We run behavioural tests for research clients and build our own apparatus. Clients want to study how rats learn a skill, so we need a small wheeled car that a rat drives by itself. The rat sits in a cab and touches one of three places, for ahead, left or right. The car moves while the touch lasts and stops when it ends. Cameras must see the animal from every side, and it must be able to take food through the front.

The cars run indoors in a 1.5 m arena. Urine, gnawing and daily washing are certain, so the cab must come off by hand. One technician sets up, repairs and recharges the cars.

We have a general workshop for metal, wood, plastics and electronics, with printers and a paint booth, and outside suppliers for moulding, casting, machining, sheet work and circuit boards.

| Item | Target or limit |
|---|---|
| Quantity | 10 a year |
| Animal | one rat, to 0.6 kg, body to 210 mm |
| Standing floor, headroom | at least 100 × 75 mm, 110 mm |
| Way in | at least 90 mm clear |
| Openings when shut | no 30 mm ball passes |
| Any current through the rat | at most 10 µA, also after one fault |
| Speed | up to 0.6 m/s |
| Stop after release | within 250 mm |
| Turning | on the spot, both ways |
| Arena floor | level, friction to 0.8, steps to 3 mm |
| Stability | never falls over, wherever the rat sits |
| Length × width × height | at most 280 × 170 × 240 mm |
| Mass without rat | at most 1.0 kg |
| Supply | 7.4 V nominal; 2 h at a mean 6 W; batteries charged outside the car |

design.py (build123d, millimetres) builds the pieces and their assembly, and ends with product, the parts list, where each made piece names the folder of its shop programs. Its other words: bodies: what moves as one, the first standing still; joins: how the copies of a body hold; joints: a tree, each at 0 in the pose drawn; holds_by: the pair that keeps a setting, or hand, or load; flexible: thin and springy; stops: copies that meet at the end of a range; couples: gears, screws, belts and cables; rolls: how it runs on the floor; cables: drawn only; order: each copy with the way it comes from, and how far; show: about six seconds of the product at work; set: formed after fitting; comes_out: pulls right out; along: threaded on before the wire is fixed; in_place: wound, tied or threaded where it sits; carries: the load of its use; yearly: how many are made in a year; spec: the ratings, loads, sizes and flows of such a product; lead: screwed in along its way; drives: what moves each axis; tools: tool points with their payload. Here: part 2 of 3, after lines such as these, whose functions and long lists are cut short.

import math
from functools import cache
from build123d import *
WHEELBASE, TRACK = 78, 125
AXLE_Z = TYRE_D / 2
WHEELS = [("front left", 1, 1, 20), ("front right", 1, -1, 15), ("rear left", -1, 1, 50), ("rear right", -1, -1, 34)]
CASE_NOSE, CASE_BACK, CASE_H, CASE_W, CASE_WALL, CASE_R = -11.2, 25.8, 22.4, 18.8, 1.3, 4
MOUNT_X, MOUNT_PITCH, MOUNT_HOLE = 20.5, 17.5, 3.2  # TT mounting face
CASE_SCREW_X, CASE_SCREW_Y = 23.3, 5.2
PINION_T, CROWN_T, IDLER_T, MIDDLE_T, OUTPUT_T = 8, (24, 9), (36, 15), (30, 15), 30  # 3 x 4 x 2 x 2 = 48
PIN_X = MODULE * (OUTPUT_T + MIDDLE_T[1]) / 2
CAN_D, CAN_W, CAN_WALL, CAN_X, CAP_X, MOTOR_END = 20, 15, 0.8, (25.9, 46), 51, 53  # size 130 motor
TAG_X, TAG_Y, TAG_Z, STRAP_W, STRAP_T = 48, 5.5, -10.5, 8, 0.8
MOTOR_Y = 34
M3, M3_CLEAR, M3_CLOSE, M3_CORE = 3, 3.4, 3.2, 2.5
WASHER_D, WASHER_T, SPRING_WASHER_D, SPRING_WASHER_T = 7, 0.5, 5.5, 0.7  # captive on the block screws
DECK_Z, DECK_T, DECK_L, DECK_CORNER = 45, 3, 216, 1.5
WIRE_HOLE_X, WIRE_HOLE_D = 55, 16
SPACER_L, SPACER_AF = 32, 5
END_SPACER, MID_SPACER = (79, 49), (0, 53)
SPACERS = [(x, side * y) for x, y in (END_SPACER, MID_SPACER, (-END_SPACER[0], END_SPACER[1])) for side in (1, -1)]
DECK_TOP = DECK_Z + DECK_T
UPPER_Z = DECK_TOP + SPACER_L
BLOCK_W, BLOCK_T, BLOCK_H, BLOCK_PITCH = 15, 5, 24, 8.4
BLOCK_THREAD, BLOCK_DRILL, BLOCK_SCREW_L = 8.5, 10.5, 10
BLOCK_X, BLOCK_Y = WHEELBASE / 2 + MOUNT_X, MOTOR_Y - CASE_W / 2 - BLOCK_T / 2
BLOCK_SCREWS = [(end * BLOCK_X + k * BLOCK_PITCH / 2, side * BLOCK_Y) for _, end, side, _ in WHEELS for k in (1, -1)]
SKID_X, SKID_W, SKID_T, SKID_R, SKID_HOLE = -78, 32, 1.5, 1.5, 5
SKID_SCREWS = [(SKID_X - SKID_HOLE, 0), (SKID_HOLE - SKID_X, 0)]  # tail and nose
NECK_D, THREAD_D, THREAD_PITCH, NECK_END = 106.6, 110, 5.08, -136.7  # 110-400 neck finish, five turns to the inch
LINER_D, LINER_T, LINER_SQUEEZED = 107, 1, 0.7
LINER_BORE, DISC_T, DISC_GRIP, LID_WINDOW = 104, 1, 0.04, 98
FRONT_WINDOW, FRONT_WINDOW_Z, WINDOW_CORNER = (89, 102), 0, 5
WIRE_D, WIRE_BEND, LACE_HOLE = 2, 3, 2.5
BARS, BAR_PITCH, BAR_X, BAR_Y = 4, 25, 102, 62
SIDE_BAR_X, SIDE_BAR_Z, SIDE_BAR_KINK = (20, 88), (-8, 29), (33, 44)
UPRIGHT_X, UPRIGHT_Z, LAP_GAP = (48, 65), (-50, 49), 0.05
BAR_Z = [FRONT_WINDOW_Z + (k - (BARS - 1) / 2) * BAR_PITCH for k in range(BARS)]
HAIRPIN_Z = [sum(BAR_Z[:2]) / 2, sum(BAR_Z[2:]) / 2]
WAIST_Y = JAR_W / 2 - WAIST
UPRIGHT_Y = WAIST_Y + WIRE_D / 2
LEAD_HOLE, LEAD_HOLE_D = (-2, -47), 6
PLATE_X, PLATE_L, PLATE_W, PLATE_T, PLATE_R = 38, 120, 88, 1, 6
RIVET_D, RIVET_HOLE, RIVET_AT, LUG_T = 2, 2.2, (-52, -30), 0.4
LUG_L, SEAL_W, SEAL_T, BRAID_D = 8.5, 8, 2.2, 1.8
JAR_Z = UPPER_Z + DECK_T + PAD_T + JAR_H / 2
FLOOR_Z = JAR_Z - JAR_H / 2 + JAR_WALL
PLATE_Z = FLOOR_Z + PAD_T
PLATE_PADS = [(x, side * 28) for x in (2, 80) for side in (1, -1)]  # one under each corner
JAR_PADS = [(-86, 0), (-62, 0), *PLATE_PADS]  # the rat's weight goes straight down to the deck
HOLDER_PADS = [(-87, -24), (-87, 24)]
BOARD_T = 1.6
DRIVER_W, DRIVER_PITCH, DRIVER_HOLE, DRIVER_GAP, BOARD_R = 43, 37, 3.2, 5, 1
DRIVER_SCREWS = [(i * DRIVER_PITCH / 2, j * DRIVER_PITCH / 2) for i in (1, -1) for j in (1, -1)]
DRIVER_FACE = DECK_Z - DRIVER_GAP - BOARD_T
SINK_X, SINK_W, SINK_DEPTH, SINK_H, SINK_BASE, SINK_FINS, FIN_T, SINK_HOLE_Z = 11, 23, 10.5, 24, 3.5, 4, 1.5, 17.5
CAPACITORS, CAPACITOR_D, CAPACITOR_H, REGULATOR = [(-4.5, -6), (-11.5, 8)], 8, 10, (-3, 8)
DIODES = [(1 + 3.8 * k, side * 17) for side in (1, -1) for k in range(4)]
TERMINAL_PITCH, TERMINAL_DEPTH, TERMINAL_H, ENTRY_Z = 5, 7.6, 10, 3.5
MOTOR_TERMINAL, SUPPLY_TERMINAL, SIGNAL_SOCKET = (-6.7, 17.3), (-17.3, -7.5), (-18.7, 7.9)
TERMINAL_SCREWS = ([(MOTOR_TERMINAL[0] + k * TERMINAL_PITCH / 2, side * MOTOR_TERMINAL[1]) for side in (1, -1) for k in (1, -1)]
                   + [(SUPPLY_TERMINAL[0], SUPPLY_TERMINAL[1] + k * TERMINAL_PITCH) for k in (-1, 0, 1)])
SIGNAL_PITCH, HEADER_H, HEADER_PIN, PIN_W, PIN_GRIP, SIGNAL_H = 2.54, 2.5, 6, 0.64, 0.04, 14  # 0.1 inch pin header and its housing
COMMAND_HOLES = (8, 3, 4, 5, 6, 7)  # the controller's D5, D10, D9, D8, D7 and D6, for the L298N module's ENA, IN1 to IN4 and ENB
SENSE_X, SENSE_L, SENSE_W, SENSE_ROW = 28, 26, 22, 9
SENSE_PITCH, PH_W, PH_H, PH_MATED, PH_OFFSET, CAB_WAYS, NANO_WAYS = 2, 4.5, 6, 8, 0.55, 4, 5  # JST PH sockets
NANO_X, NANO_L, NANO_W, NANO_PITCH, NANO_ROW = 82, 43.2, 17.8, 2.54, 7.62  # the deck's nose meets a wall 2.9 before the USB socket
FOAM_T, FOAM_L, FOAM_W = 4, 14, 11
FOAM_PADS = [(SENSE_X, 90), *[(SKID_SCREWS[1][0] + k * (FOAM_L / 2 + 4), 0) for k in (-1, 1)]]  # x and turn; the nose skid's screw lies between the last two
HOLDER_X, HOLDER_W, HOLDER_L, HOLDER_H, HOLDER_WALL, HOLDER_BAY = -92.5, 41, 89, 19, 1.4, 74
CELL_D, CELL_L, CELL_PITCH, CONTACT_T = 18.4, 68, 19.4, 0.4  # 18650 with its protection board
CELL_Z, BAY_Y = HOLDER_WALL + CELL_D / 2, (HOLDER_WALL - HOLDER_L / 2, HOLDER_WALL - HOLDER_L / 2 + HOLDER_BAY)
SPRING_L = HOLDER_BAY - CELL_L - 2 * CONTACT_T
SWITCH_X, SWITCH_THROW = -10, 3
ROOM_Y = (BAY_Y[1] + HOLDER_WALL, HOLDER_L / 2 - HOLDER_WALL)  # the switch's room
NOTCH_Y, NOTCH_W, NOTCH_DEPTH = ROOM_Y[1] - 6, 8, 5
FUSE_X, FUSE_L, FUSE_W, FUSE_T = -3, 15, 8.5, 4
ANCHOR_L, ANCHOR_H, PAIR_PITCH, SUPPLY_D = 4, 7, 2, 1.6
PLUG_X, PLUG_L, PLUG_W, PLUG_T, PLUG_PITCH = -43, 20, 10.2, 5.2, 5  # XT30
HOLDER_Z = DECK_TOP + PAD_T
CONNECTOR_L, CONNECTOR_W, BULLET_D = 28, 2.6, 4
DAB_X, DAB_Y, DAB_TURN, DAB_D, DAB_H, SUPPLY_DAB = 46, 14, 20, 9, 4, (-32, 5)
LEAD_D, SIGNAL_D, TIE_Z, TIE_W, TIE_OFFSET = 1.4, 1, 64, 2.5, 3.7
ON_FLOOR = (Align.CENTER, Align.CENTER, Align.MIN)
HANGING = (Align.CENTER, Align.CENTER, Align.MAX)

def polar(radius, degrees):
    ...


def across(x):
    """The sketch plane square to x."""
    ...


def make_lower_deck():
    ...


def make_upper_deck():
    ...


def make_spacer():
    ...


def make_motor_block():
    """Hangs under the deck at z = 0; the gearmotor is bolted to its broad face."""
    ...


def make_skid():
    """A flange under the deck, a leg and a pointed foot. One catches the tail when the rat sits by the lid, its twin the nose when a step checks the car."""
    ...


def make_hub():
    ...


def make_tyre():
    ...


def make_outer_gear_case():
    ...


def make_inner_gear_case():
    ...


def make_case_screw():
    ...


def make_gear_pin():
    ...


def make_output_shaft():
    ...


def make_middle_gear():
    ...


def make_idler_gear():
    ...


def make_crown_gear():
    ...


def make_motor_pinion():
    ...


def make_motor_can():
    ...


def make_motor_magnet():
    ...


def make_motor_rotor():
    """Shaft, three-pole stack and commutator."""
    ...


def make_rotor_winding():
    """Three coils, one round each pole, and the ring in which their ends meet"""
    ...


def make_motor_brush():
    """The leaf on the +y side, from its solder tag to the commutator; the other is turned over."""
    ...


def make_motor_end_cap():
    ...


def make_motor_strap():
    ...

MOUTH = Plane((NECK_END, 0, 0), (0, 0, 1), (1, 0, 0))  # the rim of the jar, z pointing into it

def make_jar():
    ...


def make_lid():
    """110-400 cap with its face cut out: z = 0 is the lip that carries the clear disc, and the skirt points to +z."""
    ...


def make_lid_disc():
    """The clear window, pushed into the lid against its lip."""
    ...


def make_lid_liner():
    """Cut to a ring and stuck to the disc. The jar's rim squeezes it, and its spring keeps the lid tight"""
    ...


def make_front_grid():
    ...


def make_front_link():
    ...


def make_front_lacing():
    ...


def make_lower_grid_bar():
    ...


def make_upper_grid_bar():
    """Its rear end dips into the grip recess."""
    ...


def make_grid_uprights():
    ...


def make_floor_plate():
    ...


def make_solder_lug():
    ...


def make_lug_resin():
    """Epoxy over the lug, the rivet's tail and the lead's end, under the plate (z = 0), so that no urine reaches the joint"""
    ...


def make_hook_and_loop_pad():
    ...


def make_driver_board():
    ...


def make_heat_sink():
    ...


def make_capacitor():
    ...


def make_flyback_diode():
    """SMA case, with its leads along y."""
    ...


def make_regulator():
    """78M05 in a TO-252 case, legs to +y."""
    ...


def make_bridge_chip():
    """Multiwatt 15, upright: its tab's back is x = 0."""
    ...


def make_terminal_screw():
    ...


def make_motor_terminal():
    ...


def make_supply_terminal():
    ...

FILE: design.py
def make_signal_connector():
    """The module's six command pins, along y."""
    with BuildPart() as header:
        Box(SIGNAL_PITCH, 6 * SIGNAL_PITCH, HEADER_H, align=ON_FLOOR)
        with GridLocations(0, SIGNAL_PITCH, 1, 6):
            Box(PIN_W, PIN_W, HEADER_H + HEADER_PIN, align=ON_FLOOR)
    return header.part


def make_signal_plug():
    """Six crimp sockets in one housing; the pins come in at z = 0, the wires at the other end."""
    with BuildPart() as plug:
        Box(SIGNAL_PITCH, 6 * SIGNAL_PITCH, SIGNAL_H, align=ON_FLOOR)
        with GridLocations(0, SIGNAL_PITCH, 1, 6):
            Box(PIN_W - PIN_GRIP, PIN_W, HEADER_PIN + 1, align=ON_FLOOR, mode=Mode.SUBTRACT)
        with Locations((0, 0, SIGNAL_H)):
            with GridLocations(0, SIGNAL_PITCH, 1, 6):
                Box(1.7, 1.7, 3, align=HANGING, mode=Mode.SUBTRACT)
    return plug.part


def ph_socket(ways):
    """A JST PH socket with its plug in, pins along y; the slot in its wall keys the plug"""
    length = (ways + 1) * SENSE_PITCH
    with BuildPart() as socket:
        with Locations((-PH_OFFSET, 0)):
            Box(PH_W, length - 0.1, PH_H, align=ON_FLOOR)
            Box(PH_W - 0.8, length - 0.4, PH_MATED, align=ON_FLOOR)
            with Locations((PH_W / 2, 0, 2)):
                Box(0.6, length - 5, PH_H, align=ON_FLOOR, mode=Mode.SUBTRACT)
    return socket.part


def make_cab_socket():
    return ph_socket(CAB_WAYS)


def make_controller_socket():
    return ph_socket(NANO_WAYS)


def make_board_spacer():
    with BuildPart() as spacer:
        Cylinder(3, DRIVER_GAP, align=ON_FLOOR)
        Hole(DRIVER_HOLE / 2)
    return spacer.part


def make_sense_board():
    with BuildPart() as board:
        with BuildSketch():
            RectangleRounded(SENSE_L, SENSE_W, BOARD_R)
        extrude(amount=BOARD_T)
    return board.part


def make_controller():
    """Arduino Nano without pin headers: board, microcontroller, reset button and programming header."""
    with BuildPart() as nano:
        with BuildSketch():
            Rectangle(NANO_L, NANO_W)
            with GridLocations(NANO_PITCH, 2 * NANO_ROW, 15, 2):
                Circle(0.45, mode=Mode.SUBTRACT)
            with GridLocations(16 * NANO_PITCH, 2 * NANO_ROW, 2, 2):
                Circle(0.8, mode=Mode.SUBTRACT)
        extrude(amount=BOARD_T)
        with Locations((5, 0, BOARD_T)):
            Box(7, 7, 1.1, rotation=(0, 0, 45), align=ON_FLOOR)
        with Locations((-5, 0, BOARD_T)):
            Box(3.5, 6, 1.6, align=ON_FLOOR)
            Box(1.4, 2.8, 2.4, align=ON_FLOOR)
        with Locations((-10, 0, BOARD_T)):
            with GridLocations(0, 2.2, 1, 4):
                Box(2, 1.2, 0.7, align=ON_FLOOR)
        with Locations((-19, 0, BOARD_T)):
            Box(2 * NANO_PITCH, 3 * NANO_PITCH, 2.5, align=ON_FLOOR)
            with GridLocations(NANO_PITCH, NANO_PITCH, 2, 3):
                Box(0.6, 0.6, 8, align=ON_FLOOR)
    return nano.part


def make_usb_socket():
    """USB Mini-B; its mouth is x = 0."""
    with BuildPart() as socket:
        with BuildSketch(across(0)):
            Polygon((-3.3, 0), (3.3, 0), (3.3, 1.3), (3.85, 2), (3.85, 3.9), (-3.85, 3.9), (-3.85, 2), (-3.3, 1.3), align=None)
        extrude(amount=-9)
        offset(amount=-0.4, openings=socket.faces().sort_by(Axis.X)[-1], kind=Kind.INTERSECTION)
    return socket.part


def make_foam_pad():
    with BuildPart() as pad:
        Box(FOAM_L, FOAM_W, FOAM_T, align=ON_FLOOR)
    return pad.part


def make_cell_holder():
    """Open box: the bay for two cells, and at the left end a room for the switch."""
    room = HOLDER_W - 2 * HOLDER_WALL
    with BuildPart() as holder:
        with BuildSketch():
            RectangleRounded(HOLDER_W, HOLDER_L, 1.5)
        extrude(amount=HOLDER_H)
        with BuildSketch(Plane.XY.offset(HOLDER_WALL)):
            for y0, y1 in (BAY_Y, ROOM_Y):
                with Locations((0, (y0 + y1) / 2)):
                    Rectangle(room, y1 - y0)
        extrude(amount=HOLDER_H, mode=Mode.SUBTRACT)
        with Locations((0, sum(BAY_Y) / 2, HOLDER_WALL)):
            Box(CELL_PITCH - CELL_D - 0.1, CELL_L - 10, CELL_D / 2 + 2, align=ON_FLOOR)
        with BuildSketch(Plane.XZ.offset(-sum(BAY_Y) / 2)):  # a lip over each cell
            Polygon((room / 2, CELL_Z + 1.8), (room / 2, CELL_Z + 6), (room / 2 - 0.7, CELL_Z + 4), (room / 2 - 0.7, CELL_Z + 3.2), align=None)
            mirror(about=Plane.YZ)
        extrude(amount=10, both=True)
        with Locations((SWITCH_X, HOLDER_L / 2, CELL_Z)):
            Box(3.2 + SWITCH_THROW, 2 * HOLDER_WALL, 3.2, mode=Mode.SUBTRACT)
        with Locations((HOLDER_W / 2, NOTCH_Y, HOLDER_H)):  # way out for the leads
            Box(2 * HOLDER_WALL, NOTCH_W, 2 * NOTCH_DEPTH, mode=Mode.SUBTRACT)
        for x in (CELL_PITCH / 2, -CELL_PITCH / 2):  # the contacts' tags pass over the partition
            with Locations((x, BAY_Y[1] + HOLDER_WALL / 2, HOLDER_H)):
                Box(3, HOLDER_WALL, 6, mode=Mode.SUBTRACT)
    return holder.part


def make_cell_link():
    """Joins the two cells in series at the right end"""
    with BuildPart() as link:
        with BuildSketch(Plane.XZ):
            SlotCenterToCenter(CELL_PITCH, 10)
        extrude(amount=-CONTACT_T)
    return link.part


def make_cell_contact():
    tag = HOLDER_H - 3 - CELL_Z
    with BuildPart() as contact:
        with BuildSketch(Plane.XZ):
            Circle(5)
            Rectangle(3, tag + CONTACT_T, align=(Align.CENTER, Align.MIN))
        extrude(amount=CONTACT_T)
        with Locations((0, 0, tag)):
            Box(3, HOLDER_WALL + 2, CONTACT_T, align=(Align.CENTER, Align.MIN, Align.MIN))
    return contact.part


def make_cell_spring():
    with BuildPart() as spring:
        Cone(4, 2, SPRING_L, align=ON_FLOOR)
        Cone(3.4, 1.6, SPRING_L - 0.6, align=ON_FLOOR, mode=Mode.SUBTRACT)
    return spring.part


def make_cell():
    with BuildPart() as cell:
        Cylinder(CELL_D / 2, CELL_L - 1.2, align=ON_FLOOR)
        chamfer(cell.edges().filter_by(GeomType.CIRCLE), 0.4)
        Cylinder(3.3, CELL_L, align=ON_FLOOR)
    return cell.part


def make_power_switch():
    """Slide switch against the holder's left wall, which is y = 0."""
    with BuildPart() as switch:
        Box(13, 5.5, 6, align=(Align.CENTER, Align.MAX, Align.CENTER))
        with Locations((0, -0.5, 0)):
            Box(5 + SWITCH_THROW, 2.1, 4.1, align=(Align.CENTER, Align.MAX, Align.CENTER), mode=Mode.SUBTRACT)
        Box(3 + SWITCH_THROW + 0.2, 1.2, 3.1, mode=Mode.SUBTRACT)
        with Locations((0, -5.5, 0)):
            with GridLocations(8, 0, 2, 1):
                Box(0.5, 2.5, 2, align=(Align.CENTER, Align.MAX, Align.CENTER))
    return switch.part


def make_switch_slider():
    with BuildPart() as slider:
        with Locations((0, -2.55, 0)):
            Box(5, 2, 4, align=(Align.CENTER, Align.MIN, Align.CENTER))
            Box(3, 7, 3, align=(Align.CENTER, Align.MIN, Align.CENTER))
    return slider.part


def make_fuse():
    """Spliced into the red lead and shrunk into a sleeve with both its joints; it lies on the floor of the switch's room"""
    with BuildPart() as fuse:
        with BuildSketch(across(0)):
            with Locations((0, FUSE_T / 2)):
                SlotOverall(FUSE_W, FUSE_T)
        extrude(amount=FUSE_L / 2, both=True)
        chamfer(fuse.edges().group_by(Axis.X)[0] + fuse.edges().group_by(Axis.X)[-1], 0.8)
    return fuse.part


def make_anchor_resin():
    """Epoxy that fills the holder's notch and bears on the wall behind it: a pull on the leads never reaches their joints"""
    with BuildPart() as anchor:
        with Locations((0, sum(ROOM_Y) / 2 - NOTCH_Y)):
            Box(ANCHOR_L, ROOM_Y[1] - ROOM_Y[0], ANCHOR_H, align=(Align.MAX, Align.CENTER, Align.MAX))
        Box(HOLDER_WALL, NOTCH_W, NOTCH_DEPTH, align=(Align.MIN, Align.CENTER, Align.MAX))
        with BuildSketch(across(0)):
            with Locations((PAIR_PITCH, -NOTCH_DEPTH / 2), (-PAIR_PITCH, -NOTCH_DEPTH / 2)):
                Circle(SUPPLY_D / 2 + 0.1)
        extrude(amount=ANCHOR_L, both=True, mode=Mode.SUBTRACT)
    return anchor.part


def make_battery_plug():
    """An XT30 pair, pushed together along x. Its round side keys it, and the pack has the shrouded sockets"""
    with BuildPart() as pair:
        with BuildSketch(across(0)) as outline:
            Rectangle(PLUG_W, PLUG_T)
            fillet(outline.vertices().group_by(Axis.X)[0], PLUG_T / 2 - 0.4)
        extrude(amount=PLUG_L / 2, both=True)
        with Locations((-PLUG_L / 6, 0, PLUG_T / 2), (-PLUG_L / 6, 0, -PLUG_T / 2)):  # where it parts
            Box(0.4, PLUG_W, 0.8, mode=Mode.SUBTRACT)
    return pair.part


def make_lead_connector():
    """A crimp pin and its socket, pushed together, along z."""
    with BuildPart() as pair:
        Box(CONNECTOR_W - 0.8, CONNECTOR_W - 0.8, CONNECTOR_L, align=ON_FLOOR)
        with Locations((0, 0, 0), (0, 0, CONNECTOR_L / 2 + 0.3)):
            Box(CONNECTOR_W, CONNECTOR_W, CONNECTOR_L / 2 - 0.3, align=ON_FLOOR)
    return pair.part


def make_plate_connector():
    """A round bullet pair, along z, which mates with no grid's connector and passes through the hole in the wall."""
    with BuildPart() as pair:
        Cylinder(BULLET_D / 2 - 0.5, CONNECTOR_L, align=ON_FLOOR)
        Cylinder(BULLET_D / 2, CONNECTOR_L * 0.6, align=ON_FLOOR)
        chamfer(pair.edges().group_by(Axis.Z)[0] + pair.edges().group_by(Axis.Z)[-1], 0.5)
    return pair.part


def make_cable_tie():
    """Drawn tight round a spacer and the lead that lies on +x beside it."""
    corner = SPACER_AF / math.sqrt(3)
    with BuildPart() as tie:
        with BuildSketch(mode=Mode.PRIVATE) as loop:
            Circle(corner)
            with Locations((TIE_OFFSET, 0)):
                Circle(LEAD_D / 2 + 0.2)
            make_hull()
        with BuildSketch():
            offset(loop.sketch, 0.9)
            with Locations((-corner - 2, 0)):
                RectangleRounded(4, 4, 0.6)
            add(loop.sketch, mode=Mode.SUBTRACT)
        extrude(amount=TIE_W / 2, both=True)
    return tie.part


def make_glue_dab():
    """Hot glue over a pair of leads, which run along x."""
    with BuildPart() as dab:
        Cylinder(DAB_D / 2, DAB_H, align=ON_FLOOR)
        fillet(dab.edges().sort_by(Axis.Z)[-1], DAB_H - 0.5)
        with BuildSketch(across(0)):
            with Locations((0, LEAD_D)):
                SlotCenterToCenter(PAIR_PITCH, LEAD_D + 0.4)
        extrude(amount=DAB_D, both=True, mode=Mode.SUBTRACT)
    return dab.part


# ================================================================ fasteners
def cap_screw(length):
    with BuildPart() as screw:
        Cylinder(2.75, 3, align=ON_FLOOR)
        chamfer(screw.edges().sort_by(Axis.Z)[-1], 0.25)
        Cylinder(M3 / 2, length, align=HANGING)
        chamfer(screw.edges().sort_by(Axis.Z)[0], 0.35)
        with BuildSketch(Plane.XY.offset(3)):
            RegularPolygon(1.25, 6, major_radius=False)
        extrude(amount=-1.65, mode=Mode.SUBTRACT)
    return screw.part


def make_block_screw():
    """A cap screw with a spring washer and a plain one captive under its head; z = 0 is the plain washer's underside."""
    screw = cap_screw(BLOCK_SCREW_L)
    with BuildPart() as unit:
        Cylinder(WASHER_D / 2, WASHER_T, align=ON_FLOOR)
        with Locations((0, 0, WASHER_T)):
            Cylinder(SPRING_WASHER_D / 2, SPRING_WASHER_T, align=ON_FLOOR)
            chamfer(unit.edges().sort_by(Axis.Z)[-1], 0.2)
        with Locations((0, 0, WASHER_T + SPRING_WASHER_T)):
            add(screw)
    return unit.part


def button_screw(length):
    with BuildPart() as screw:
        with BuildSketch(Plane.XZ):
            with BuildLine():
                Polyline((1.2, 1.65), (0, 1.65), (0, -length), (1.15, -length), (M3 / 2, 0.35 - length), (M3 / 2, 0), (2.85, 0), (2.85, 0.25))
                RadiusArc((2.85, 0.25), (1.2, 1.65), -3.2)
            make_face()
        revolve()
        with BuildSketch(Plane.XY.offset(1.65)):
            RegularPolygon(1, 6, major_radius=False)
        extrude(amount=-1, mode=Mode.SUBTRACT)
    return screw.part


def make_lock_nut():
    with BuildPart() as nut:
        with BuildSketch():
            RegularPolygon(2.75, 6, major_radius=False)
        extrude(amount=2.4)
        with Locations((0, 0, 2.4)):
            Cone(2.6, 2.2, 1.6, align=ON_FLOOR)
        Hole(M3 / 2)
    return nut.part


def make_rivet():
    grip = PLATE_T + LUG_T
    with BuildPart() as rivet:
        with BuildSketch(Plane.XZ):
            with BuildLine():
                RadiusArc((0, 1.2), (1.75, 0), 1.9)
                Polyline((1.75, 0), (RIVET_D / 2, 0), (RIVET_D / 2, -grip), (1.75, -grip))
                RadiusArc((1.75, -grip), (0, -grip - 1.2), 1.9)
                Line((0, -grip - 1.2), (0, 1.2))
            make_face()
        revolve()
    return rivet.part


# ================================================================ places
def drive_place(end, side):
    """The gearmotor's frame: z outward along the axle, x toward the nearer end of the car."""
    return Plane((end * WHEELBASE / 2, side * MOTOR_Y, AXLE_Z), (end, 0, 0), (0, side, 0)).location


def train_angles(wheel):
    """The angle of each gear when the wheel stands at that angle, so that all teeth mesh."""
    middle = 180 + 180 / MIDDLE_T[1] - wheel * OUTPUT_T / MIDDLE_T[1]
    idler = 180 / IDLER_T[1] - (middle - 180) * MIDDLE_T[0] / IDLER_T[1]
    crown = 180 + 180 / CROWN_T[1] - idler * IDLER_T[0] / CROWN_T[1]
    return {"output": wheel, "middle": middle, "idler": idler, "crown": crown, "rotor": (crown - 180 / CROWN_T[0]) * CROWN_T[0] / PINION_T}


def along(start, way):
    """The place whose z points that way from start."""
    return Plane(start, z_dir=way).location


def spot(place, *point):
    return tuple((place * Pos(*point)).position)


DRIVES = [(drive_place(end, side), train_angles(angle)) for _, end, side, angle in WHEELS]
WHEEL_PLACES = [place * Pos(0, 0, TRACK / 2 - MOTOR_Y) * Rot(0, 0, turn["output"]) for place, turn in DRIVES]
BOLT_PLACES = [place * Pos(MOUNT_X, k * MOUNT_PITCH / 2, 0) for place, _ in DRIVES for k in (1, -1)]
OVER = Rot(180, 0, 0)
CAB = Pos(0, 0, JAR_Z)
LID = CAB * MOUTH.offset(-DISC_T - LINER_SQUEEZED).location
HOLDER = Pos(HOLDER_X, 0, HOLDER_Z)
RIVET = Pos(PLATE_X + RIVET_AT[0], RIVET_AT[1], PLATE_Z)
SWITCH = HOLDER * Pos(SWITCH_X, HOLDER_L / 2 - HOLDER_WALL, CELL_Z)
DABS = [Pos(end * DAB_X, side * DAB_Y, DECK_Z) * Rot(0, 0, -end * side * DAB_TURN) * OVER for _, end, side, _ in WHEELS]
DABS += [Pos(*SUPPLY_DAB, DECK_TOP)]
FUSE = HOLDER * Pos(FUSE_X, ROOM_Y[1] - FUSE_W / 2, HOLDER_WALL)
ANCHOR = HOLDER * Pos(HOLDER_W / 2 - HOLDER_WALL, NOTCH_Y, HOLDER_H)
PLUG = Pos(PLUG_X, NOTCH_Y, HOLDER_Z + HOLDER_H - NOTCH_DEPTH / 2)
BOARD_Z = DECK_TOP + FOAM_T
CAB_SOCKET, NANO_SOCKET = (Pos(SENSE_X + k * SENSE_ROW, 0, BOARD_Z + BOARD_T) for k in (-1, 1))
SIDES = (Pos(), OVER)  # left and right
CELLS = [HOLDER * along((CELL_PITCH / 2, BAY_Y[1] - CONTACT_T - SPRING_L, CELL_Z), (0, -1, 0)),
         HOLDER * along((-CELL_PITCH / 2, BAY_Y[0] + CONTACT_T + SPRING_L, CELL_Z), (0, 1, 0))]
# The four push-on connectors hang in their leads: where each begins, and the way it points.
CONNECTORS = {"left": ((20, 69, 80), (1, 0, -0.15)), "right": ((-4, -69, 68), (1, 0, 0.45)),
              "front": ((112, 52, 64), (0, 0.1, 1)), "plate": ((60, -66, 88), (-1, 0, 0.1))}
TIES = {"left": (MID_SPACER[0], MID_SPACER[1], 90), "right": (MID_SPACER[0], -MID_SPACER[1], -90), "plate": (END_SPACER[0], -END_SPACER[1], 0),
        "front": (*END_SPACER, 0)}

if __name__ == "__main__":
    spacer, block, hub, tyre = make_spacer(), make_motor_block(), make_hub(), make_tyre()
    outer_case, inner_case, case_screw, gear_pin, strap = make_outer_gear_case(), make_inner_gear_case(), make_case_screw(), make_gear_pin(), make_motor_strap()
    output_shaft, middle_gear, idler_gear, crown_gear, pinion = make_output_shaft(), make_middle_gear(), make_idler_gear(), make_crown_gear(), make_motor_pinion()
    can, magnet, end_cap, brush, rotor, winding = make_motor_can(), make_motor_magnet(), make_motor_end_cap(), make_motor_brush(), make_motor_rotor(), make_rotor_winding()
    bolt, screw, block_screw, board_screw, nut = cap_screw(30), cap_screw(8), make_block_screw(), cap_screw(16), make_lock_nut()
    hairpin, lower_bar, upper_bar = make_front_grid(), make_lower_grid_bar(), make_upper_grid_bar()
    pad, foam, board_spacer, terminal, uprights = make_hook_and_loop_pad(), make_foam_pad(), make_board_spacer(), make_motor_terminal(), make_grid_uprights()
    cell, cell_spring, contact, connector, tie = make_cell(), make_cell_spring(), make_cell_contact(), make_lead_connector(), make_cable_tie()
    dab, capacitor, diode, terminal_screw = make_glue_dab(), make_capacitor(), make_flyback_diode(), make_terminal_screw()
    skid, skid_screw = make_skid(), button_screw(10)
    assembly = Compound(children=[
        Pos(0, 0, DECK_Z) * make_lower_deck(),  # Lower deck-1
        Pos(0, 0, UPPER_Z) * make_upper_deck(),  # Upper deck-1
        *[Pos(x, y, DECK_TOP) * spacer for x, y in SPACERS],  # Spacer
        *[Pos(x, y, DECK_Z) * OVER * screw for x, y in SPACERS],  # Deck screw
        *[Pos(x, y, UPPER_Z + DECK_T) * screw for x, y in SPACERS],  # Deck screw
        *[Pos(x, y, DECK_TOP) * block_screw for x, y in BLOCK_SCREWS],  # Block screw
        *[Pos(end * BLOCK_X, side * BLOCK_Y, DECK_Z) * block for _, end, side, _ in WHEELS],  # Motor block
        *[place * Pos(0, 0, CASE_W / 2) * bolt for place in BOLT_PLACES],  # Motor bolt
        *[place * Pos(0, 0, -CASE_W / 2 - BLOCK_T) * OVER * nut for place in BOLT_PLACES],  # Lock nut
        *[place * outer_case for place, _ in DRIVES],  # Outer gear case
        *[place * inner_case for place, _ in DRIVES],  # Inner gear case
        *[place * Pos(CASE_SCREW_X, k * CASE_SCREW_Y, CASE_W / 2 - 1.8) * case_screw for place, _ in DRIVES for k in (1, -1)],  # Case screw
        *[place * Pos(PIN_X, 0, 0) * gear_pin for place, _ in DRIVES],  # Gear pin
        *[place * strap for place, _ in DRIVES],  # Motor strap
        *[place * can for place, _ in DRIVES],  # Motor can
        *[place * Rot(turn, 0, 0) * magnet for place, _ in DRIVES for turn in (0, 180)],  # Motor magnet
        *[place * end_cap for place, _ in DRIVES],  # Motor end cap
        *[place * turn * brush for place, _ in DRIVES for turn in (Pos(), Pos(2 * TAG_X, 0, 0) * Rot(0, 0, 180))],  # Motor brush
        *[place * Rot(turn["rotor"], 0, 0) * rotor for place, turn in DRIVES],  # Motor rotor
        *[place * Rot(turn["rotor"], 0, 0) * winding for place, turn in DRIVES],  # Rotor winding
        *[place * Rot(turn["rotor"], 0, 0) * pinion for place, turn in DRIVES],  # Motor pinion
        *[place * Pos(PIN_X, 0, 0) * Rot(0, 0, turn["crown"]) * crown_gear for place, turn in DRIVES],  # Crown gear
        *[place * Rot(0, 0, turn["idler"]) * idler_gear for place, turn in DRIVES],  # Idler gear
        *[place * Pos(PIN_X, 0, 0) * Rot(0, 0, turn["middle"]) * middle_gear for place, turn in DRIVES],  # Middle gear
        *[place * Rot(0, 0, turn["output"]) * output_shaft for place, turn in DRIVES],  # Output shaft
        *[place * hub for place in WHEEL_PLACES],  # Wheel hub
        *[place * tyre for place in WHEEL_PLACES],  # Tyre
        *[Rot(0, 0, turn) * Pos(SKID_X, 0, DECK_Z) * skid for turn in (0, 180)],  # Skid
        *[Pos(x, y, DECK_TOP) * skid_screw for x, y in SKID_SCREWS],  # Skid screw
        *[Pos(x, y, DECK_Z - SKID_T) * OVER * nut for x, y in SKID_SCREWS],  # Lock nut
        Pos(0, 0, DECK_Z - DRIVER_GAP) * OVER * make_driver_board(),  # Driver board-1
        *[Pos(x, y, DECK_Z - DRIVER_GAP) * board_spacer for x, y in DRIVER_SCREWS],  # Board spacer
        *[Pos(x, y, DRIVER_FACE) * OVER * board_screw for x, y in DRIVER_SCREWS],  # Board screw
        *[Pos(x, y, DECK_TOP) * nut for x, y in DRIVER_SCREWS],  # Lock nut
        Pos(SINK_X, 0, DRIVER_FACE) * OVER * make_bridge_chip(),  # Bridge chip-1
        Pos(SINK_X, 0, DRIVER_FACE) * OVER * make_heat_sink(),  # Heat sink-1
        along((SINK_X - 1.6, 0, DRIVER_FACE - SINK_HOLE_Z), (-1, 0, 0)) * button_screw(5),  # Sink screw-1
        *[Pos(x, y, DRIVER_FACE) * OVER * capacitor for x, y in CAPACITORS],  # Capacitor
        *[Pos(x, y, DRIVER_FACE) * OVER * diode for x, y in DIODES],  # Flyback diode
        Pos(*REGULATOR, DRIVER_FACE) * OVER * make_regulator(),  # Regulator-1
        *[Pos(x, y, DRIVER_FACE - TERMINAL_H + 2.5) * OVER * terminal_screw for x, y in TERMINAL_SCREWS],  # Terminal screw
        *[Pos(MOTOR_TERMINAL[0], side * MOTOR_TERMINAL[1], DRIVER_FACE) * Rot(0, 0, 90 + 90 * side) * OVER * terminal for side in (1, -1)],  # Motor terminal
        Pos(*SUPPLY_TERMINAL, DRIVER_FACE) * Rot(0, 0, -90) * OVER * make_supply_terminal(),  # Supply terminal-1
        Pos(*SIGNAL_SOCKET, DRIVER_FACE) * OVER * make_signal_connector(),  # Signal connector-1
        Pos(*SIGNAL_SOCKET, DRIVER_FACE - HEADER_H) * OVER * make_signal_plug(),  # Signal plug-1
        *[Pos(x, 0, DECK_TOP) * Rot(0, 0, turn) * foam for x, turn in FOAM_PADS],  # Foam pad
        Pos(SENSE_X, 0, BOARD_Z) * make_sense_board(),  # Sense board-1
        CAB_SOCKET * make_cab_socket(),  # Cab socket-1
        NANO_SOCKET * make_controller_socket(),  # Controller socket-1
        Pos(NANO_X, 0, BOARD_Z) * make_controller(),  # Controller-1
        Pos(NANO_X + NANO_L / 2 + 1.5, 0, BOARD_Z + BOARD_T) * make_usb_socket(),  # USB socket-1
        *[Pos(x, y, DECK_TOP) * pad for x, y in HOLDER_PADS],  # Hook-and-loop pad
        *[Pos(x, y, UPPER_Z + DECK_T) * pad for x, y in JAR_PADS],  # Hook-and-loop pad
        *[Pos(x, y, FLOOR_Z) * pad for x, y in PLATE_PADS],  # Hook-and-loop pad
        HOLDER * make_cell_holder(),  # Cell holder-1
        HOLDER * Pos(0, BAY_Y[0], CELL_Z) * make_cell_link(),  # Cell link-1
        *[HOLDER * Pos(k * CELL_PITCH / 2, BAY_Y[1], CELL_Z) * contact for k in (1, -1)],  # Cell contact
        *[place * Pos(0, 0, -SPRING_L) * cell_spring for place in CELLS],  # Cell spring
        *[place * cell for place in CELLS],  # Cell
        SWITCH * make_power_switch(),  # Power switch-1
        SWITCH * Pos(-SWITCH_THROW / 2, 0, 0) * make_switch_slider(),  # Switch slider-1
        FUSE * make_fuse(),  # Fuse-1
        ANCHOR * make_anchor_resin(),  # Anchor resin-1
        PLUG * make_battery_plug(),  # Battery plug-1
        CAB * make_jar(),  # Jar-1
        LID * make_lid(),  # Lid-1
        LID * make_lid_disc(),  # Lid disc-1
        LID * Pos(0, 0, DISC_T) * make_lid_liner(),  # Lid liner-1
        *[CAB * Pos(BAR_X, 0, z) * hairpin for z in HAIRPIN_Z],  # Front grid

        CAB * Pos(BAR_X - WIRE_D, BAR_Y, FRONT_WINDOW_Z) * make_front_link(),  # Front link-1
        CAB * make_front_lacing(),  # Front lacing-1
        *[CAB * Pos(0, 0, SIDE_BAR_Z[0]) * side * lower_bar for side in SIDES],  # Lower grid bar
        *[CAB * Pos(0, 0, SIDE_BAR_Z[1]) * side * upper_bar for side in SIDES],  # Upper grid bar
        *[CAB * Pos(sum(UPRIGHT_X) / 2, side * UPRIGHT_Y, 0) * uprights for side in (1, -1)],  # Grid uprights
        Pos(PLATE_X, 0, PLATE_Z) * make_floor_plate(),  # Floor plate-1
        RIVET * Pos(0, 0, -LUG_T) * make_solder_lug(),  # Solder lug-1
        RIVET * Pos(0, 0, PLATE_T) * make_rivet(),  # Rivet-1
        RIVET * make_lug_resin(),  # Lug resin-1
        *[along(*CONNECTORS[name]) * connector for name in ("left", "right", "front")],  # Lead connector
        along(*CONNECTORS["plate"]) * make_plate_connector(),  # Plate connector-1
        *[Pos(x, y, TIE_Z) * Rot(0, 0, turn) * tie for x, y, turn in TIES.values()],  # Cable tie
        *[place * dab for place in DABS],  # Glue dab
    ])


# ================================================================ wiring
# Rails and circuits
#   Pack: two 18650 cells in series, 7.4 V (8.4 V full), 2.6 Ah, through the holder's 5 A slide switch, which cuts everything,
#     a resettable fuse and the keyed battery plug (15 A), in 22 AWG, to the driver's supply terminal: 0.8 A running, 3.2 A at most.
#     From the same two screws a pair goes to the controller's VIN and GND (30 mA). Each cell has its own protection board,
#     and is charged out of the car.
#   Driver logic: 5 V, 40 mA, from the driver's own 78M05. Controller and sense board: 5 V from the controller's regulator.
#   Left motors: bridge B, left terminal, in parallel. Right motors: bridge A, right terminal, in parallel. The rear motor of each
#     side faces the other way, so its upper and lower leads change places.
#   Stall: a motor has 5.5 ohm (1.1 A at 6 V), the pack and its leads 0.25, and a bridge drops 1.4 V + 1.15 V an ampere. So a bridge
#     passes 1.6 of its 2 A on a full pack and 1.3 A at 7 V, which leaves each wheel 0.058 and 0.047 of the motor's 0.08 N m.
#     All four stalled draw 2.6 to 3.2 A, until the controller ends the stall after 5 s. The fuse holds 2 A, which passes the drives'
#     lasting current and repeated turns, and opens from 4 A, which guards the switch and the leads.
#   Commands: D5 to ENA (speed), D10 and D9 to IN1 and IN2 (direction) for the right side; D6 to ENB, D8 and D7 to IN3 and IN4 for the
#     left: six black wires down the front hole to the signal plug. The header runs ENA, IN1 to IN4, ENB from the supply terminal outward.
#   Touch: the floor plate (red lead) has 5 V through 560 kilohm. The front (blue), left (yellow) and right (green) grids each have
#     1.8 megohm to ground, and go on through 1 megohm, with 10 nF at the pin, to A2, A3 and A4. A grid passes 2.1 microamperes at
#     most through the rat, 4.2 if its pin is driven low, and 8.9 if the grid itself is shorted to ground.
#   There are no brakes, encoders or stop button: letting go of the bars stops the car.
# The controller's settings
#   A grid counts as touched over 500 of 1023. Speed is held to 0.6 m/s. Every start, stop and reversal is ramped over 0.6 s (0.1 g),
#     and the bridges never short the motors: with the rat reared at the front bars the car would tip at 0.2 g.
#   A grid that stays closed for 5 s (twice the arena's length: a wall, or a wet cab) stops the car. After that, and after power
#     comes on, it stays still until all three grids are open.
UP, DOWN, AHEAD, BACK, LEFT, RIGHT = (0, 0, 1), (0, 0, -1), (1, 0, 0), (-1, 0, 0), (0, 1, 0), (0, -1, 0)


def lead(colour, *points, d=LEAD_D, cover="plastic"):
    """A wire on the frame; a point is (x, y, z) or ((x, y, z), direction)."""
    return {"d": d, "finish": f"{colour} {cover}", "through": [["frame", *(map(list, p) if len(p) == 2 else [list(p)])] for p in points]}


def motor_leads():
    leads = []
    for (_, end, side, _), dab in zip(WHEELS, DABS):
        for k in (1, -1):
            glued = [(spot(dab, end * x, -side * k, LEAD_D), (*polar(-end, -end * side * DAB_TURN), 0)) for x in (DAB_D / 2, -DAB_D / 2)]
            tag = (end * (WHEELBASE / 2 + TAG_X), side * (MOTOR_Y + TAG_Z), AXLE_Z + k * TAG_Y)
            entry = (MOTOR_TERMINAL[0] + k * end * TERMINAL_PITCH / 2, side * (MOTOR_TERMINAL[1] + TERMINAL_DEPTH / 2 - 2), DRIVER_FACE - ENTRY_Z + end * 0.8)
            near = [(end * 78, side * (13 + k), 38.5 + 2 * k), (end * 62, side * (10 + k), 42.5), *glued]
            if end > 0:
                far = [(30, side * (21.5 + k), 43), (17, side * (27.5 + k), 41), (entry[0] + 8, side * (30 + k), 37)]
            else:
                far = [(-33, side * (19.5 + k), 43), (-25, side * (24 + k), 42), ((entry[0] - 6, side * (28 + k), 38), (1, 0, -0.5))]
            leads.append(lead("red" if k > 0 and end > 0 else "black", (tag, (0, -side, 0)), *near, *far, (entry, (0, -side, 0))))
    return leads


def nano_pin(number, side):
    """The top of a pin's hole, counted from the USB end."""
    return NANO_X + (8 - number) * NANO_PITCH, side * NANO_ROW, BOARD_Z + BOARD_T


def command_leads():
    leads = []
    for k, hole in enumerate(COMMAND_HOLES):
        pin, row, level = nano_pin(hole, -1), (hole % 3 - 1) * 1.2, (hole // 3 - 1.5) * 1.2
        x, y, z = SIGNAL_SOCKET[0], SIGNAL_SOCKET[1] + (k - 2.5) * SIGNAL_PITCH, DRIVER_FACE - HEADER_H - SIGNAL_H
        leads.append(lead("black", (pin, UP), ((pin[0] - 9, row - 6, 65 + level), BACK), (64, row - 3, 65 + level), ((WIRE_HOLE_X - level, row, DECK_Z + 2), DOWN),
                          (47, 4 + row, 37 + level), (32, 14 + row, 34 + level), (20, 25 + row, 30 + level), (0, 31 + row, 26 + level), (-14 - row, 28 + row, 19 + level),
                          ((x, y + 5, z - 5 - (5 - k) * 0.6), RIGHT), ((x, y, z + 2), UP), d=SIGNAL_D))
    return leads


def supply_leads():
    """The plug's loop lets holder and plug come 80 mm out over the tail, where the plug is parted for a change of cells."""
    tag_y, tag_z = ROOM_Y[0] + 2, HOLDER_Z + HOLDER_H - 3 + CONTACT_T / 2
    minus, plus = (HOLDER_X + CELL_PITCH / 2, tag_y, tag_z), (HOLDER_X - CELL_PITCH / 2, tag_y, tag_z)
    switch_in, switch_out = spot(SWITCH, 4, -7, 1), spot(SWITCH, -4, -7, -1)
    fuse_in, fuse_out = (spot(FUSE, k * FUSE_L / 2, 0, FUSE_T / 2) for k in (-1, 1))
    mouth = SUPPLY_TERMINAL[0] - TERMINAL_DEPTH / 2 + 2
    leads = [lead("red", plus, switch_in, d=SUPPLY_D), lead("red", (switch_out, DOWN), (fuse_in, (1, 0.5, -0.6)), d=SUPPLY_D)]
    for colour, start, k, ways in (("red", [(fuse_out, (1, 0, 1.4))], 1, -1), ("black", [minus], -1, 0)):
        held = [(spot(ANCHOR, x, k * PAIR_PITCH, -NOTCH_DEPTH / 2), AHEAD) for x in (-ANCHOR_L, HOLDER_WALL)]
        cups = [(spot(PLUG, x, k * PLUG_PITCH / 2, 0), AHEAD) for x in (-PLUG_L / 2, PLUG_L / 2)]
        glued = [(spot(DABS[-1], x, -k * PAIR_PITCH / 2, LEAD_D), BACK) for x in (DAB_D / 2, -DAB_D / 2)]
        entry, pin = (mouth, SUPPLY_TERMINAL[1] + ways * TERMINAL_PITCH, DRIVER_FACE - ENTRY_Z), nano_pin(15 if ways else 14, 1)
        leads.append(lead(colour, *start, *held, cups[0], d=SUPPLY_D))
        leads.append(lead(colour, cups[1], ((-10, 35 + k, 66), AHEAD), ((4 + k, 21, 61), RIGHT), ((-12, SUPPLY_DAB[1] + 1 - k, 53), (-1, -0.1, -0.25)), *glued,
                          ((-49, 4 - k, 52.5), BACK), ((-WIRE_HOLE_X - 2, 2 - k, DECK_Z), DOWN), ((-46, entry[1] / 4, 35), (1, -0.3, -0.1)), ((*entry[:2], entry[2] - 0.8), AHEAD), d=SUPPLY_D))
        leads.append(lead(colour, ((*entry[:2], entry[2] + 0.8), BACK), (-42, entry[1] / 2 - 1, 38), ((-WIRE_HOLE_X + 3, -3 - k, DECK_Z + 1.5), UP), ((-42, -7 - k, 57), AHEAD),
                          (-12, -9 - k, 56), (6, -3 - k, 68), (24, 14 - k, 72), (46, 20 - k, 68), ((pin[0] - 4, pin[1] + 7, 63 - k), (0.7, -1, -0.3)), (pin, DOWN)))
    return leads


def touch_leads():
    ends = {name: [(spot(along(*CONNECTORS[name]), 0, 0, z), CONNECTORS[name][1]) for z in (0, CONNECTOR_L)] for name in CONNECTORS}
    tied = {name: ((x + polar(TIE_OFFSET, turn)[0], y + polar(TIE_OFFSET, turn)[1], TIE_Z), UP) for name, (x, y, turn) in TIES.items()}
    way = lambda socket, ways, k: (spot(socket, 0, ((ways - 1) / 2 - k) * SENSE_PITCH, PH_MATED), UP)
    plate, left, front, right = (way(CAB_SOCKET, CAB_WAYS, k) for k in range(CAB_WAYS))
    hank = [((65, 69, 73), AHEAD), ((72, 69.5, 80), UP), ((65, 70.5, 87), BACK), ((54, 72, 85), BACK), ((47, 73, 78), DOWN), ((54, 74, 71), AHEAD), ((68, 73, 73), AHEAD), ((78, 71, 83), UP)]
    coil = [((8, -69, 92), BACK), ((1.5, -70, 98.5), UP), ((9, -71, 105), AHEAD), ((17, -72, 98), DOWN), ((8, -73, 90), BACK), ((-2, -73, 98), (-0.2, 0.2, 1))]
    in_cab = [((LEAD_HOLE[0], -WAIST_Y - 2, JAR_Z + LEAD_HOLE[1] + 1), (0, 1, -0.4)), (-7, -55, 99), (-12, -51.5, 93),
              *[(spot(RIVET, 0, y, -SEAL_T / 2), LEFT) for y in (-PLATE_W / 2 - RIVET_AT[1], -LUG_L)]]
    leads = []
    for k, pin in enumerate((nano_pin(12, 1), nano_pin(7, 1), nano_pin(6, 1), nano_pin(8, 1), nano_pin(12, -1))):  # 5 V, left to A3, front to A2, right to A4, ground
        pad = way(NANO_SOCKET, NANO_WAYS, k)
        leads.append(lead("black", pad, ((pad[0][0] + 12, pad[0][1], 70 + k % 2), AHEAD), ((pin[0] - 9, pin[1], 68 + k % 2), (1, 0, -0.3)), (pin, DOWN), d=SIGNAL_D))
    return leads + [
        lead("yellow", left, ((17, 12, 69), LEFT), (12, 38, 57), (7, 54, 53), tied["left"], (4, 65, 76), ends["left"][0]),
        lead("white", ends["left"][1], *hank, (73, 67, 100), ((UPRIGHT_X[1], UPRIGHT_Y + WIRE_D / 2, JAR_Z + UPRIGHT_Z[0] + 14), (-0.3, -0.6, 1))),
        lead("#1e7f6e", right, ((17, -14, 69), RIGHT), (11, -38, 57), (7, -54, 53), tied["right"], (-9, -57, 73), ((-34, -56, 73), BACK), ((-41, -63, 71), (0, -1, -0.2)), ((-34, -70, 69), AHEAD), (-14, -69, 66), ends["right"][0]),
        lead("grey", ends["right"][1], (34, -71, 90), (42, -67, 101), ((UPRIGHT_X[0], -UPRIGHT_Y - WIRE_D / 2, JAR_Z + UPRIGHT_Z[0] + 14), (0.3, 0.6, 1))),
        lead("blue", front, ((27, 3, 75), (1, 0.6, 0)), (55, 24, 74), (73, 29, 60), ((82, 40.5, 55), (0.3, 1, 0)), tied["front"], ((90, 49, 71), AHEAD), ((97, 49, 63), DOWN), ((104.5, 50.5, 55.5), AHEAD), ends["front"][0]),
        lead("white", ends["front"][1], (109, 61, 105), ((BAR_X - WIRE_D, BAR_Y + WIRE_D / 2, JAR_Z + BAR_Z[0] + 14), (-0.3, -0.3, 1))),
        lead("red", plate, ((28, -2, 77), (1, -0.8, 0)), (56, -20, 73), (73, -29, 61), ((82, -40.5, 55), (0.3, -1, 0)), tied["plate"], (86, -57, 74), (79, -66, 84), ends["plate"][0]),
        lead("blue", ends["plate"][1], *coil, *in_cab),
        # Inside the cab the plate's lead runs in stainless braid, which the rat can't bite through
        lead("stainless", *in_cab, d=BRAID_D, cover="steel"),
    ]


# ================================================================ product
def copies(name, numbers):
    return [f"{name}-{n}" for n in numbers]


GEARMOTOR = "TT gearmotor 3-6 V, size 130 brushed motor with 48:1 gearbox"
# The gearmotor's parts: material, finish, grams, copies in one unit, and the body that carries them.
GEARMOTOR_PARTS = {
    "Outer gear case": ("ABS", "#f0d24a plastic", 3.1, 1, None), "Inner gear case": ("ABS", "#f0d24a plastic", 3.3, 1, None),
    "Case screw": ("steel", "zinc steel", 0.35, 2, None), "Gear pin": ("steel", "steel", 0.4, 1, None), "Motor strap": ("PP", "clear", 0.4, 1, None),
    "Motor can": ("steel", "zinc steel", 7.5, 1, None), "Motor magnet": ("ferrite", "dark grey plastic", 2, 2, None),
    "Motor end cap": ("PA6", "#e8e4d8 plastic", 0.8, 1, None), "Motor brush": ("phosphor bronze", "copper", 0.07, 2, None),
    "Motor rotor": ("steel", "steel", 4.5, 1, "rotor"), "Rotor winding": ("copper", "copper", 1.8, 1, "rotor"), "Motor pinion": ("acetal (POM)", "white plastic", 0.1, 1, "rotor"),
    "Crown gear": ("acetal (POM)", "white plastic", 0.4, 1, "crown gear"), "Idler gear": ("acetal (POM)", "white plastic", 0.7, 1, "idler gear"),
    "Middle gear": ("acetal (POM)", "white plastic", 0.6, 1, "middle gear"), "Output shaft": ("acetal (POM)", "white plastic", 1.5, 1, "wheel")}
DRIVER = "L298N dual H-bridge motor driver module, 2 A a channel, with heat sink and 5 V regulator"
# The driver module's parts: material, finish, grams and copies.
DRIVER_PARTS = {
    "Driver board": ("FR4", "black plastic", 5.5, 1), "Bridge chip": ("epoxy", "dark grey plastic", 4.5, 1),
    "Heat sink": ("aluminium 6063-T6", "black anodised aluminium", 7.5, 1), "Sink screw": ("steel", "zinc steel", 0.4, 1),
    "Capacitor": ("aluminium", "aluminium", 0.7, 2), "Flyback diode": ("epoxy", "dark grey plastic", 0.06, 8), "Regulator": ("epoxy", "dark grey plastic", 0.3, 1),
    "Motor terminal": ("PA6", "#1f6fc0 plastic", 1.2, 2), "Supply terminal": ("PA6", "#1f6fc0 plastic", 1.8, 1), "Terminal screw": ("steel", "zinc steel", 0.15, 7),
    "Signal connector": ("PA6", "black plastic", 0.3, 1)}
CELL_HOLDER, NANO = "holder for two 18650 cells with slide switch 5 A", "Arduino Nano controller module 5 V"
WHEEL, CAP = "TT wheel 66 x 26, five-spoke hub with rubber tyre", "110-400 screw cap with foam liner"
RATED_TORQUE, STALL_TORQUE, WHEEL_SPEED, RAT_KG, RAT_X = 0.03, 0.08, 200 * 6, 0.6, 50  # the gearmotor at 6 V; the rat stands at the bars


def unit(n, *bodies):
    """The copies of the nth gearmotor; with bodies, those that they carry."""
    return [c for name, (*_, count, body) in GEARMOTOR_PARTS.items() if not bodies or body in bodies for c in copies(name, range((n - 1) * count + 1, n * count + 1))]


def made(folder, material, finish):
    return {"folder": folder, "material": material, "finish": finish}


def bought(name, material, finish, grams):
    return {"bought": name, "material": material, "finish": finish, "grams": grams}


def put(names, way, travel):
    return {"put": [names] if isinstance(names, str) else names, "from": list(way), "travel": travel}


bodies, joints, couples, drives, drive_steps, wheel_steps, wheel_joins = {"frame": []}, [], [], [], [], [], []
for n, ((name, end, side, _), (place, _)) in enumerate(zip(WHEELS, DRIVES), 1):
    for body, x, axis in (("wheel", 0, (0, 1, 0)), ("middle gear", PIN_X, (0, 1, 0)), ("idler gear", 0, (0, 1, 0)), ("crown gear", PIN_X, (0, 1, 0)), ("rotor", CAN_X[0], (end * side, 0, 0))):
        bodies[f"{name} {body}"] = unit(n, body) + ([f"Wheel hub-{n}", f"Tyre-{n}"] if body == "wheel" else [])
        joints.append({"name": f"{name} {body}", "type": "hinge", "on": "frame", "moves": f"{name} {body}", "at": list(spot(place, x, 0, 0)), "axis": list(axis)})
    for follows, drive, ratio, pair in (("middle gear", "wheel", -OUTPUT_T / MIDDLE_T[1], ("Middle gear", "Output shaft")),
                                        ("idler gear", "middle gear", -MIDDLE_T[0] / IDLER_T[1], ("Idler gear", "Middle gear")),
                                        ("crown gear", "idler gear", -IDLER_T[0] / CROWN_T[1], ("Crown gear", "Idler gear")),
                                        ("rotor", "crown gear", CROWN_T[0] / PINION_T, ("Motor pinion", "Crown gear"))):
        couples.append({"follows": f"{name} {follows}", "drive": f"{name} {drive}", "ratio": ratio, "between": [f"{piece}-{n}" for piece in pair]})
    drives.append({"joint": f"{name} wheel", "by": [f"Motor can-{n}", f"Motor rotor-{n}"], "rated": RATED_TORQUE, "peak": STALL_TORQUE, "speed": WHEEL_SPEED, "brake": False})
    pair, out, inward = (2 * n - 1, 2 * n), (0, side, 0), (0, -side, 0)
    drive_steps += [{"group": f"{name} drive", "steps": [{"put": unit(n)}, put(f"Motor block-{n}", inward, 20), put(copies("Motor bolt", pair), out, 35), put(copies("Lock nut", pair), inward, 12)]},
                    put(f"@{name} drive", DOWN, 30), put(copies("Block screw", pair), UP, 15)]
    wheel_steps += [put([f"Wheel hub-{n}", f"Tyre-{n}"], out, 30)]
    wheel_joins += [[f"Wheel hub-{n}", f"Output shaft-{n}", "press"]]

PADS = copies("Hook-and-loop pad", range(1, 1 + len(HOLDER_PADS + JAR_PADS + PLATE_PADS)))
holder_pads, jar_pads, plate_pads = PADS[:len(HOLDER_PADS)], PADS[len(HOLDER_PADS):-len(PLATE_PADS)], PADS[-len(PLATE_PADS):]
HAIRPINS, GLUE_DABS = copies("Front grid", (1, 2)), copies("Glue dab", range(1, len(DABS) + 1))
SIDE_BARS = [(f"{name} grid bar-{n}", n, side) for n, side in ((1, 1), (2, -1)) for name in ("Lower", "Upper")]
LID_OFF = 360 * 3.25

product = {
    "name": "Rat-operated car, a four-wheel skid-steer research robot",
    "yearly": 10,
    "pieces": {
        "Lower deck": made("lower_deck", "acrylic", "#a68a5b plastic"),  # black under its brown masking paper, which is peeled wherever a pad, dab, block or washer sits
        "Upper deck": made("upper_deck", "acrylic", "black plastic"),
        "Spacer": made("spacer", "brass C360", "brass"),
        "Motor block": made("motor_block", "aluminium 6061-T6", "aluminium"),
        "Skid": made("skid", "mild steel S235", "blackened steel"),
        "Jar": made("jar", "PET", "clear"),
        "Front grid": {**made("front_grid", "copper", "copper"), "set": True},
        "Front link": made("front_link", "copper", "copper"),
        "Front lacing": {**made("front_lacing", "copper", "copper"), "flexible": True},  # soft 0.8 wire, wound by hand
        "Lower grid bar": {**made("lower_grid_bar", "copper", "copper"), "set": True},
        "Upper grid bar": {**made("upper_grid_bar", "copper", "copper"), "set": True},
        "Grid uprights": made("grid_uprights", "copper", "copper"),
        "Floor plate": made("floor_plate", "aluminium 5052-H32", "aluminium"),
        "Sense board": made("sense_board", "FR4", "#d9a95c plastic"),
        **{name: bought(GEARMOTOR, material, finish, grams) for name, (material, finish, grams, *_) in GEARMOTOR_PARTS.items()},
        **{name: bought(DRIVER, material, finish, grams) for name, (material, finish, grams, _) in DRIVER_PARTS.items()},
        "Wheel hub": bought(WHEEL, "ABS", "#e8b90f plastic", 13),
        "Tyre": bought(WHEEL, "rubber NR", "black rubber", 21),
        "Lid": made("lid", "PP", "white plastic"),  # the bought cap, bored out
        "Lid disc": made("lid_disc", "PET", "clear"),
        "Fuse": bought("resettable PTC fuse 16 V, 2 A hold, 4 A trip, in heat-shrink sleeve", "epoxy", "black plastic", 0.6),
        "Anchor resin": bought("epoxy potting resin", "epoxy resin", "grey plastic", 0.4),
        "Battery plug": bought("XT30 plug and socket 15 A, keyed, mated pair", "PA6", "black plastic", 2),
        "Signal plug": bought("crimp socket housing 2.54 mm, 6 way", "PA6", "black plastic", 0.7),
        "Cab socket": bought("JST PH socket with plug, 4 way, keyed", "PA6", "#e8e4d8 plastic", 0.4),
        "Controller socket": bought("JST PH socket with plug, 5 way, keyed", "PA6", "#e8e4d8 plastic", 0.5),
        "Board spacer": bought("nylon spacer 6 x 3.2 x 5", "PA6", "white plastic", 0.1),
        "Controller": bought(NANO, "FR4", "#1c4f86 plastic", 4.5),
        "USB socket": bought(NANO, "steel", "nickel", 0.7),
        "Foam pad": bought("double-sided foam pad 14 x 11 x 4", "foam", "white foam", 0.1),
        "Hook-and-loop pad": bought("self-adhesive hook-and-loop pad 18 x 25, mated pair", "PA6", "white fabric", 0.4),
        "Cell holder": bought(CELL_HOLDER, "ABS", "black plastic", 14),
        "Cell link": bought(CELL_HOLDER, "steel", "nickel", 0.8),
        "Cell contact": bought(CELL_HOLDER, "steel", "nickel", 0.3),
        "Cell spring": bought(CELL_HOLDER, "spring steel", "nickel", 0.3),
        "Power switch": bought(CELL_HOLDER, "steel", "nickel", 1),
        "Switch slider": bought(CELL_HOLDER, "PA6", "black plastic", 0.1),
        "Cell": bought("protected lithium-ion cell 18650, 3.7 V 2.6 Ah", "steel", "#1565d0 plastic", 46),
        "Lead connector": bought("crimp pin and socket in housings, 1 way, mated pair", "PA6", "black plastic", 0.3),
        "Plate connector": bought("insulated bullet connector 2 mm, mated pair", "PA6", "black plastic", 0.5),
        "Cable tie": bought("cable tie 2.5 mm", "PA6", "#ece8d8 plastic", 0.1),
        "Solder lug": bought("tinned solder lug, 2 mm hole", "brass C260", "tin", 0.1),
        "Lid liner": bought(CAP, "foam", "white foam", 0.1),
        "Lug resin": bought("epoxy potting resin", "epoxy resin", "grey plastic", 0.2),
        "Glue dab": bought("hot-melt glue", "TPE", "#e6e0cc plastic", 0.2),  # EVA
        "Rivet": {"bought": f"RIVET {RIVET_D}x{PLATE_T + LUG_T}", "material": "aluminium 5052-H32", "finish": "aluminium"},  # the cab floor gets wet
        "Deck screw": {"bought": "ISO4762 M3x8", "finish": "zinc steel"},  # dry, 0.1 N m: 13 MPa under a spacer; thread lock would craze the acrylic
        "Block screw": {**bought("socket cap screw M3x10 with captive spring and plain washers", "steel", "zinc steel", 1.2),
                        "threads": [{"male": True, "d": M3, "pitch": 0.5, "from": [0, 0, 0], "to": [0, 0, WASHER_T + SPRING_WASHER_T - BLOCK_SCREW_L]}]},
        "Motor bolt": {"bought": "ISO4762 M3x30", "finish": "zinc steel"},
        "Board screw": {"bought": "ISO4762 M3x16", "finish": "zinc steel"},
        "Skid screw": {"bought": "ISO7380 M3x10"},
        "Lock nut": {"bought": "ISO10511 M3"},
    },
    "bodies": {**bodies, "lid": ["Lid-1", "Lid disc-1", "Lid liner-1"], "slider": ["Switch slider-1"]},
    "joins": [
        *wheel_joins,
        ["Lid disc-1", "Lid-1", "press"], ["Lid liner-1", "Lid disc-1", "glue"], *[[dab, "Lower deck-1", "glue"] for dab in GLUE_DABS],
        ["Cell-1", "Cell holder-1", "snap"], ["Cell-2", "Cell holder-1", "snap"],
        ["Fuse-1", "Cell holder-1", "glue"], ["Anchor resin-1", "Cell holder-1", "glue"], ["Lug resin-1", "Floor plate-1", "glue"],
        ["Signal plug-1", "Signal connector-1", "press"], ["Cab socket-1", "Sense board-1", "solder"], ["Controller socket-1", "Sense board-1", "solder"],
        # Each half of a hook-and-loop pad is stuck down, and the halves peel apart by hand
        *[[pad, piece, "glue"] for pads, pieces in ((holder_pads, ("Lower deck-1", "Cell holder-1")), (jar_pads, ("Upper deck-1", "Jar-1")), (plate_pads, ("Jar-1", "Floor plate-1")),
                                                   (["Foam pad-1"], ("Lower deck-1", "Sense board-1")), (["Foam pad-2", "Foam pad-3"], ("Lower deck-1", "Controller-1")))
          for pad in pads for piece in pieces],
        *[[bar, "Jar-1", "linked"] for bar in HAIRPINS + [bar for bar, *_ in SIDE_BARS]],
        # Lead-free solder, with a heat-sink clip on the wire between each joint and the PET. The holes bear the rat, the solder makes the contact.
        *[[hairpin, wire, "solder"] for hairpin in HAIRPINS for wire in ("Front link-1", "Front lacing-1")],
        *[[f"Grid uprights-{n}", bar, "solder"] for bar, n, _ in SIDE_BARS],
        *[[f"Cable tie-{n}", f"Spacer-{spacer}", "tie"] for n, spacer in ((1, 3), (2, 4), (3, 2), (4, 1))],
    ],
    "joints": [
        *joints,
        {"name": "lid", "type": "screw", "on": "frame", "moves": "lid", "at": [NECK_END, 0, JAR_Z], "axis": [-1, 0, 0], "pitch": THREAD_PITCH, "range": [0, LID_OFF],
         "comes_out": True, "holds_by": ["Lid liner-1", "Jar-1"]},
        {"name": "power switch", "type": "slide", "on": "frame", "moves": "slider", "at": list(spot(SWITCH, 0, 0, 0)), "axis": [1, 0, 0], "range": [0, SWITCH_THROW],
         "holds_by": ["Switch slider-1", "Power switch-1"]},
    ],
    "stops": [{"joint": "lid", "at": 0, "between": ["Lid liner-1", "Jar-1"]},
              *[{"joint": "power switch", "at": at, "between": ["Switch slider-1", "Power switch-1"]} for at in (0, SWITCH_THROW)]],
    "couples": couples,
    "drives": drives,
    "rolls": {"along": [1, 0, 0], "wheels": [[f"{name} wheel", f"Tyre-{n}"] for n, (name, *_) in enumerate(WHEELS, 1)]},
    "tools": [{"on": "Floor plate-1", "at": [RAT_X, 0, PLATE_Z + PLATE_T], "payload_kg": RAT_KG}],
    "carries": [{"on": ["Floor plate-1"], "newtons": 10 * RAT_KG}],
    "cables": motor_leads() + command_leads() + supply_leads() + touch_leads(),
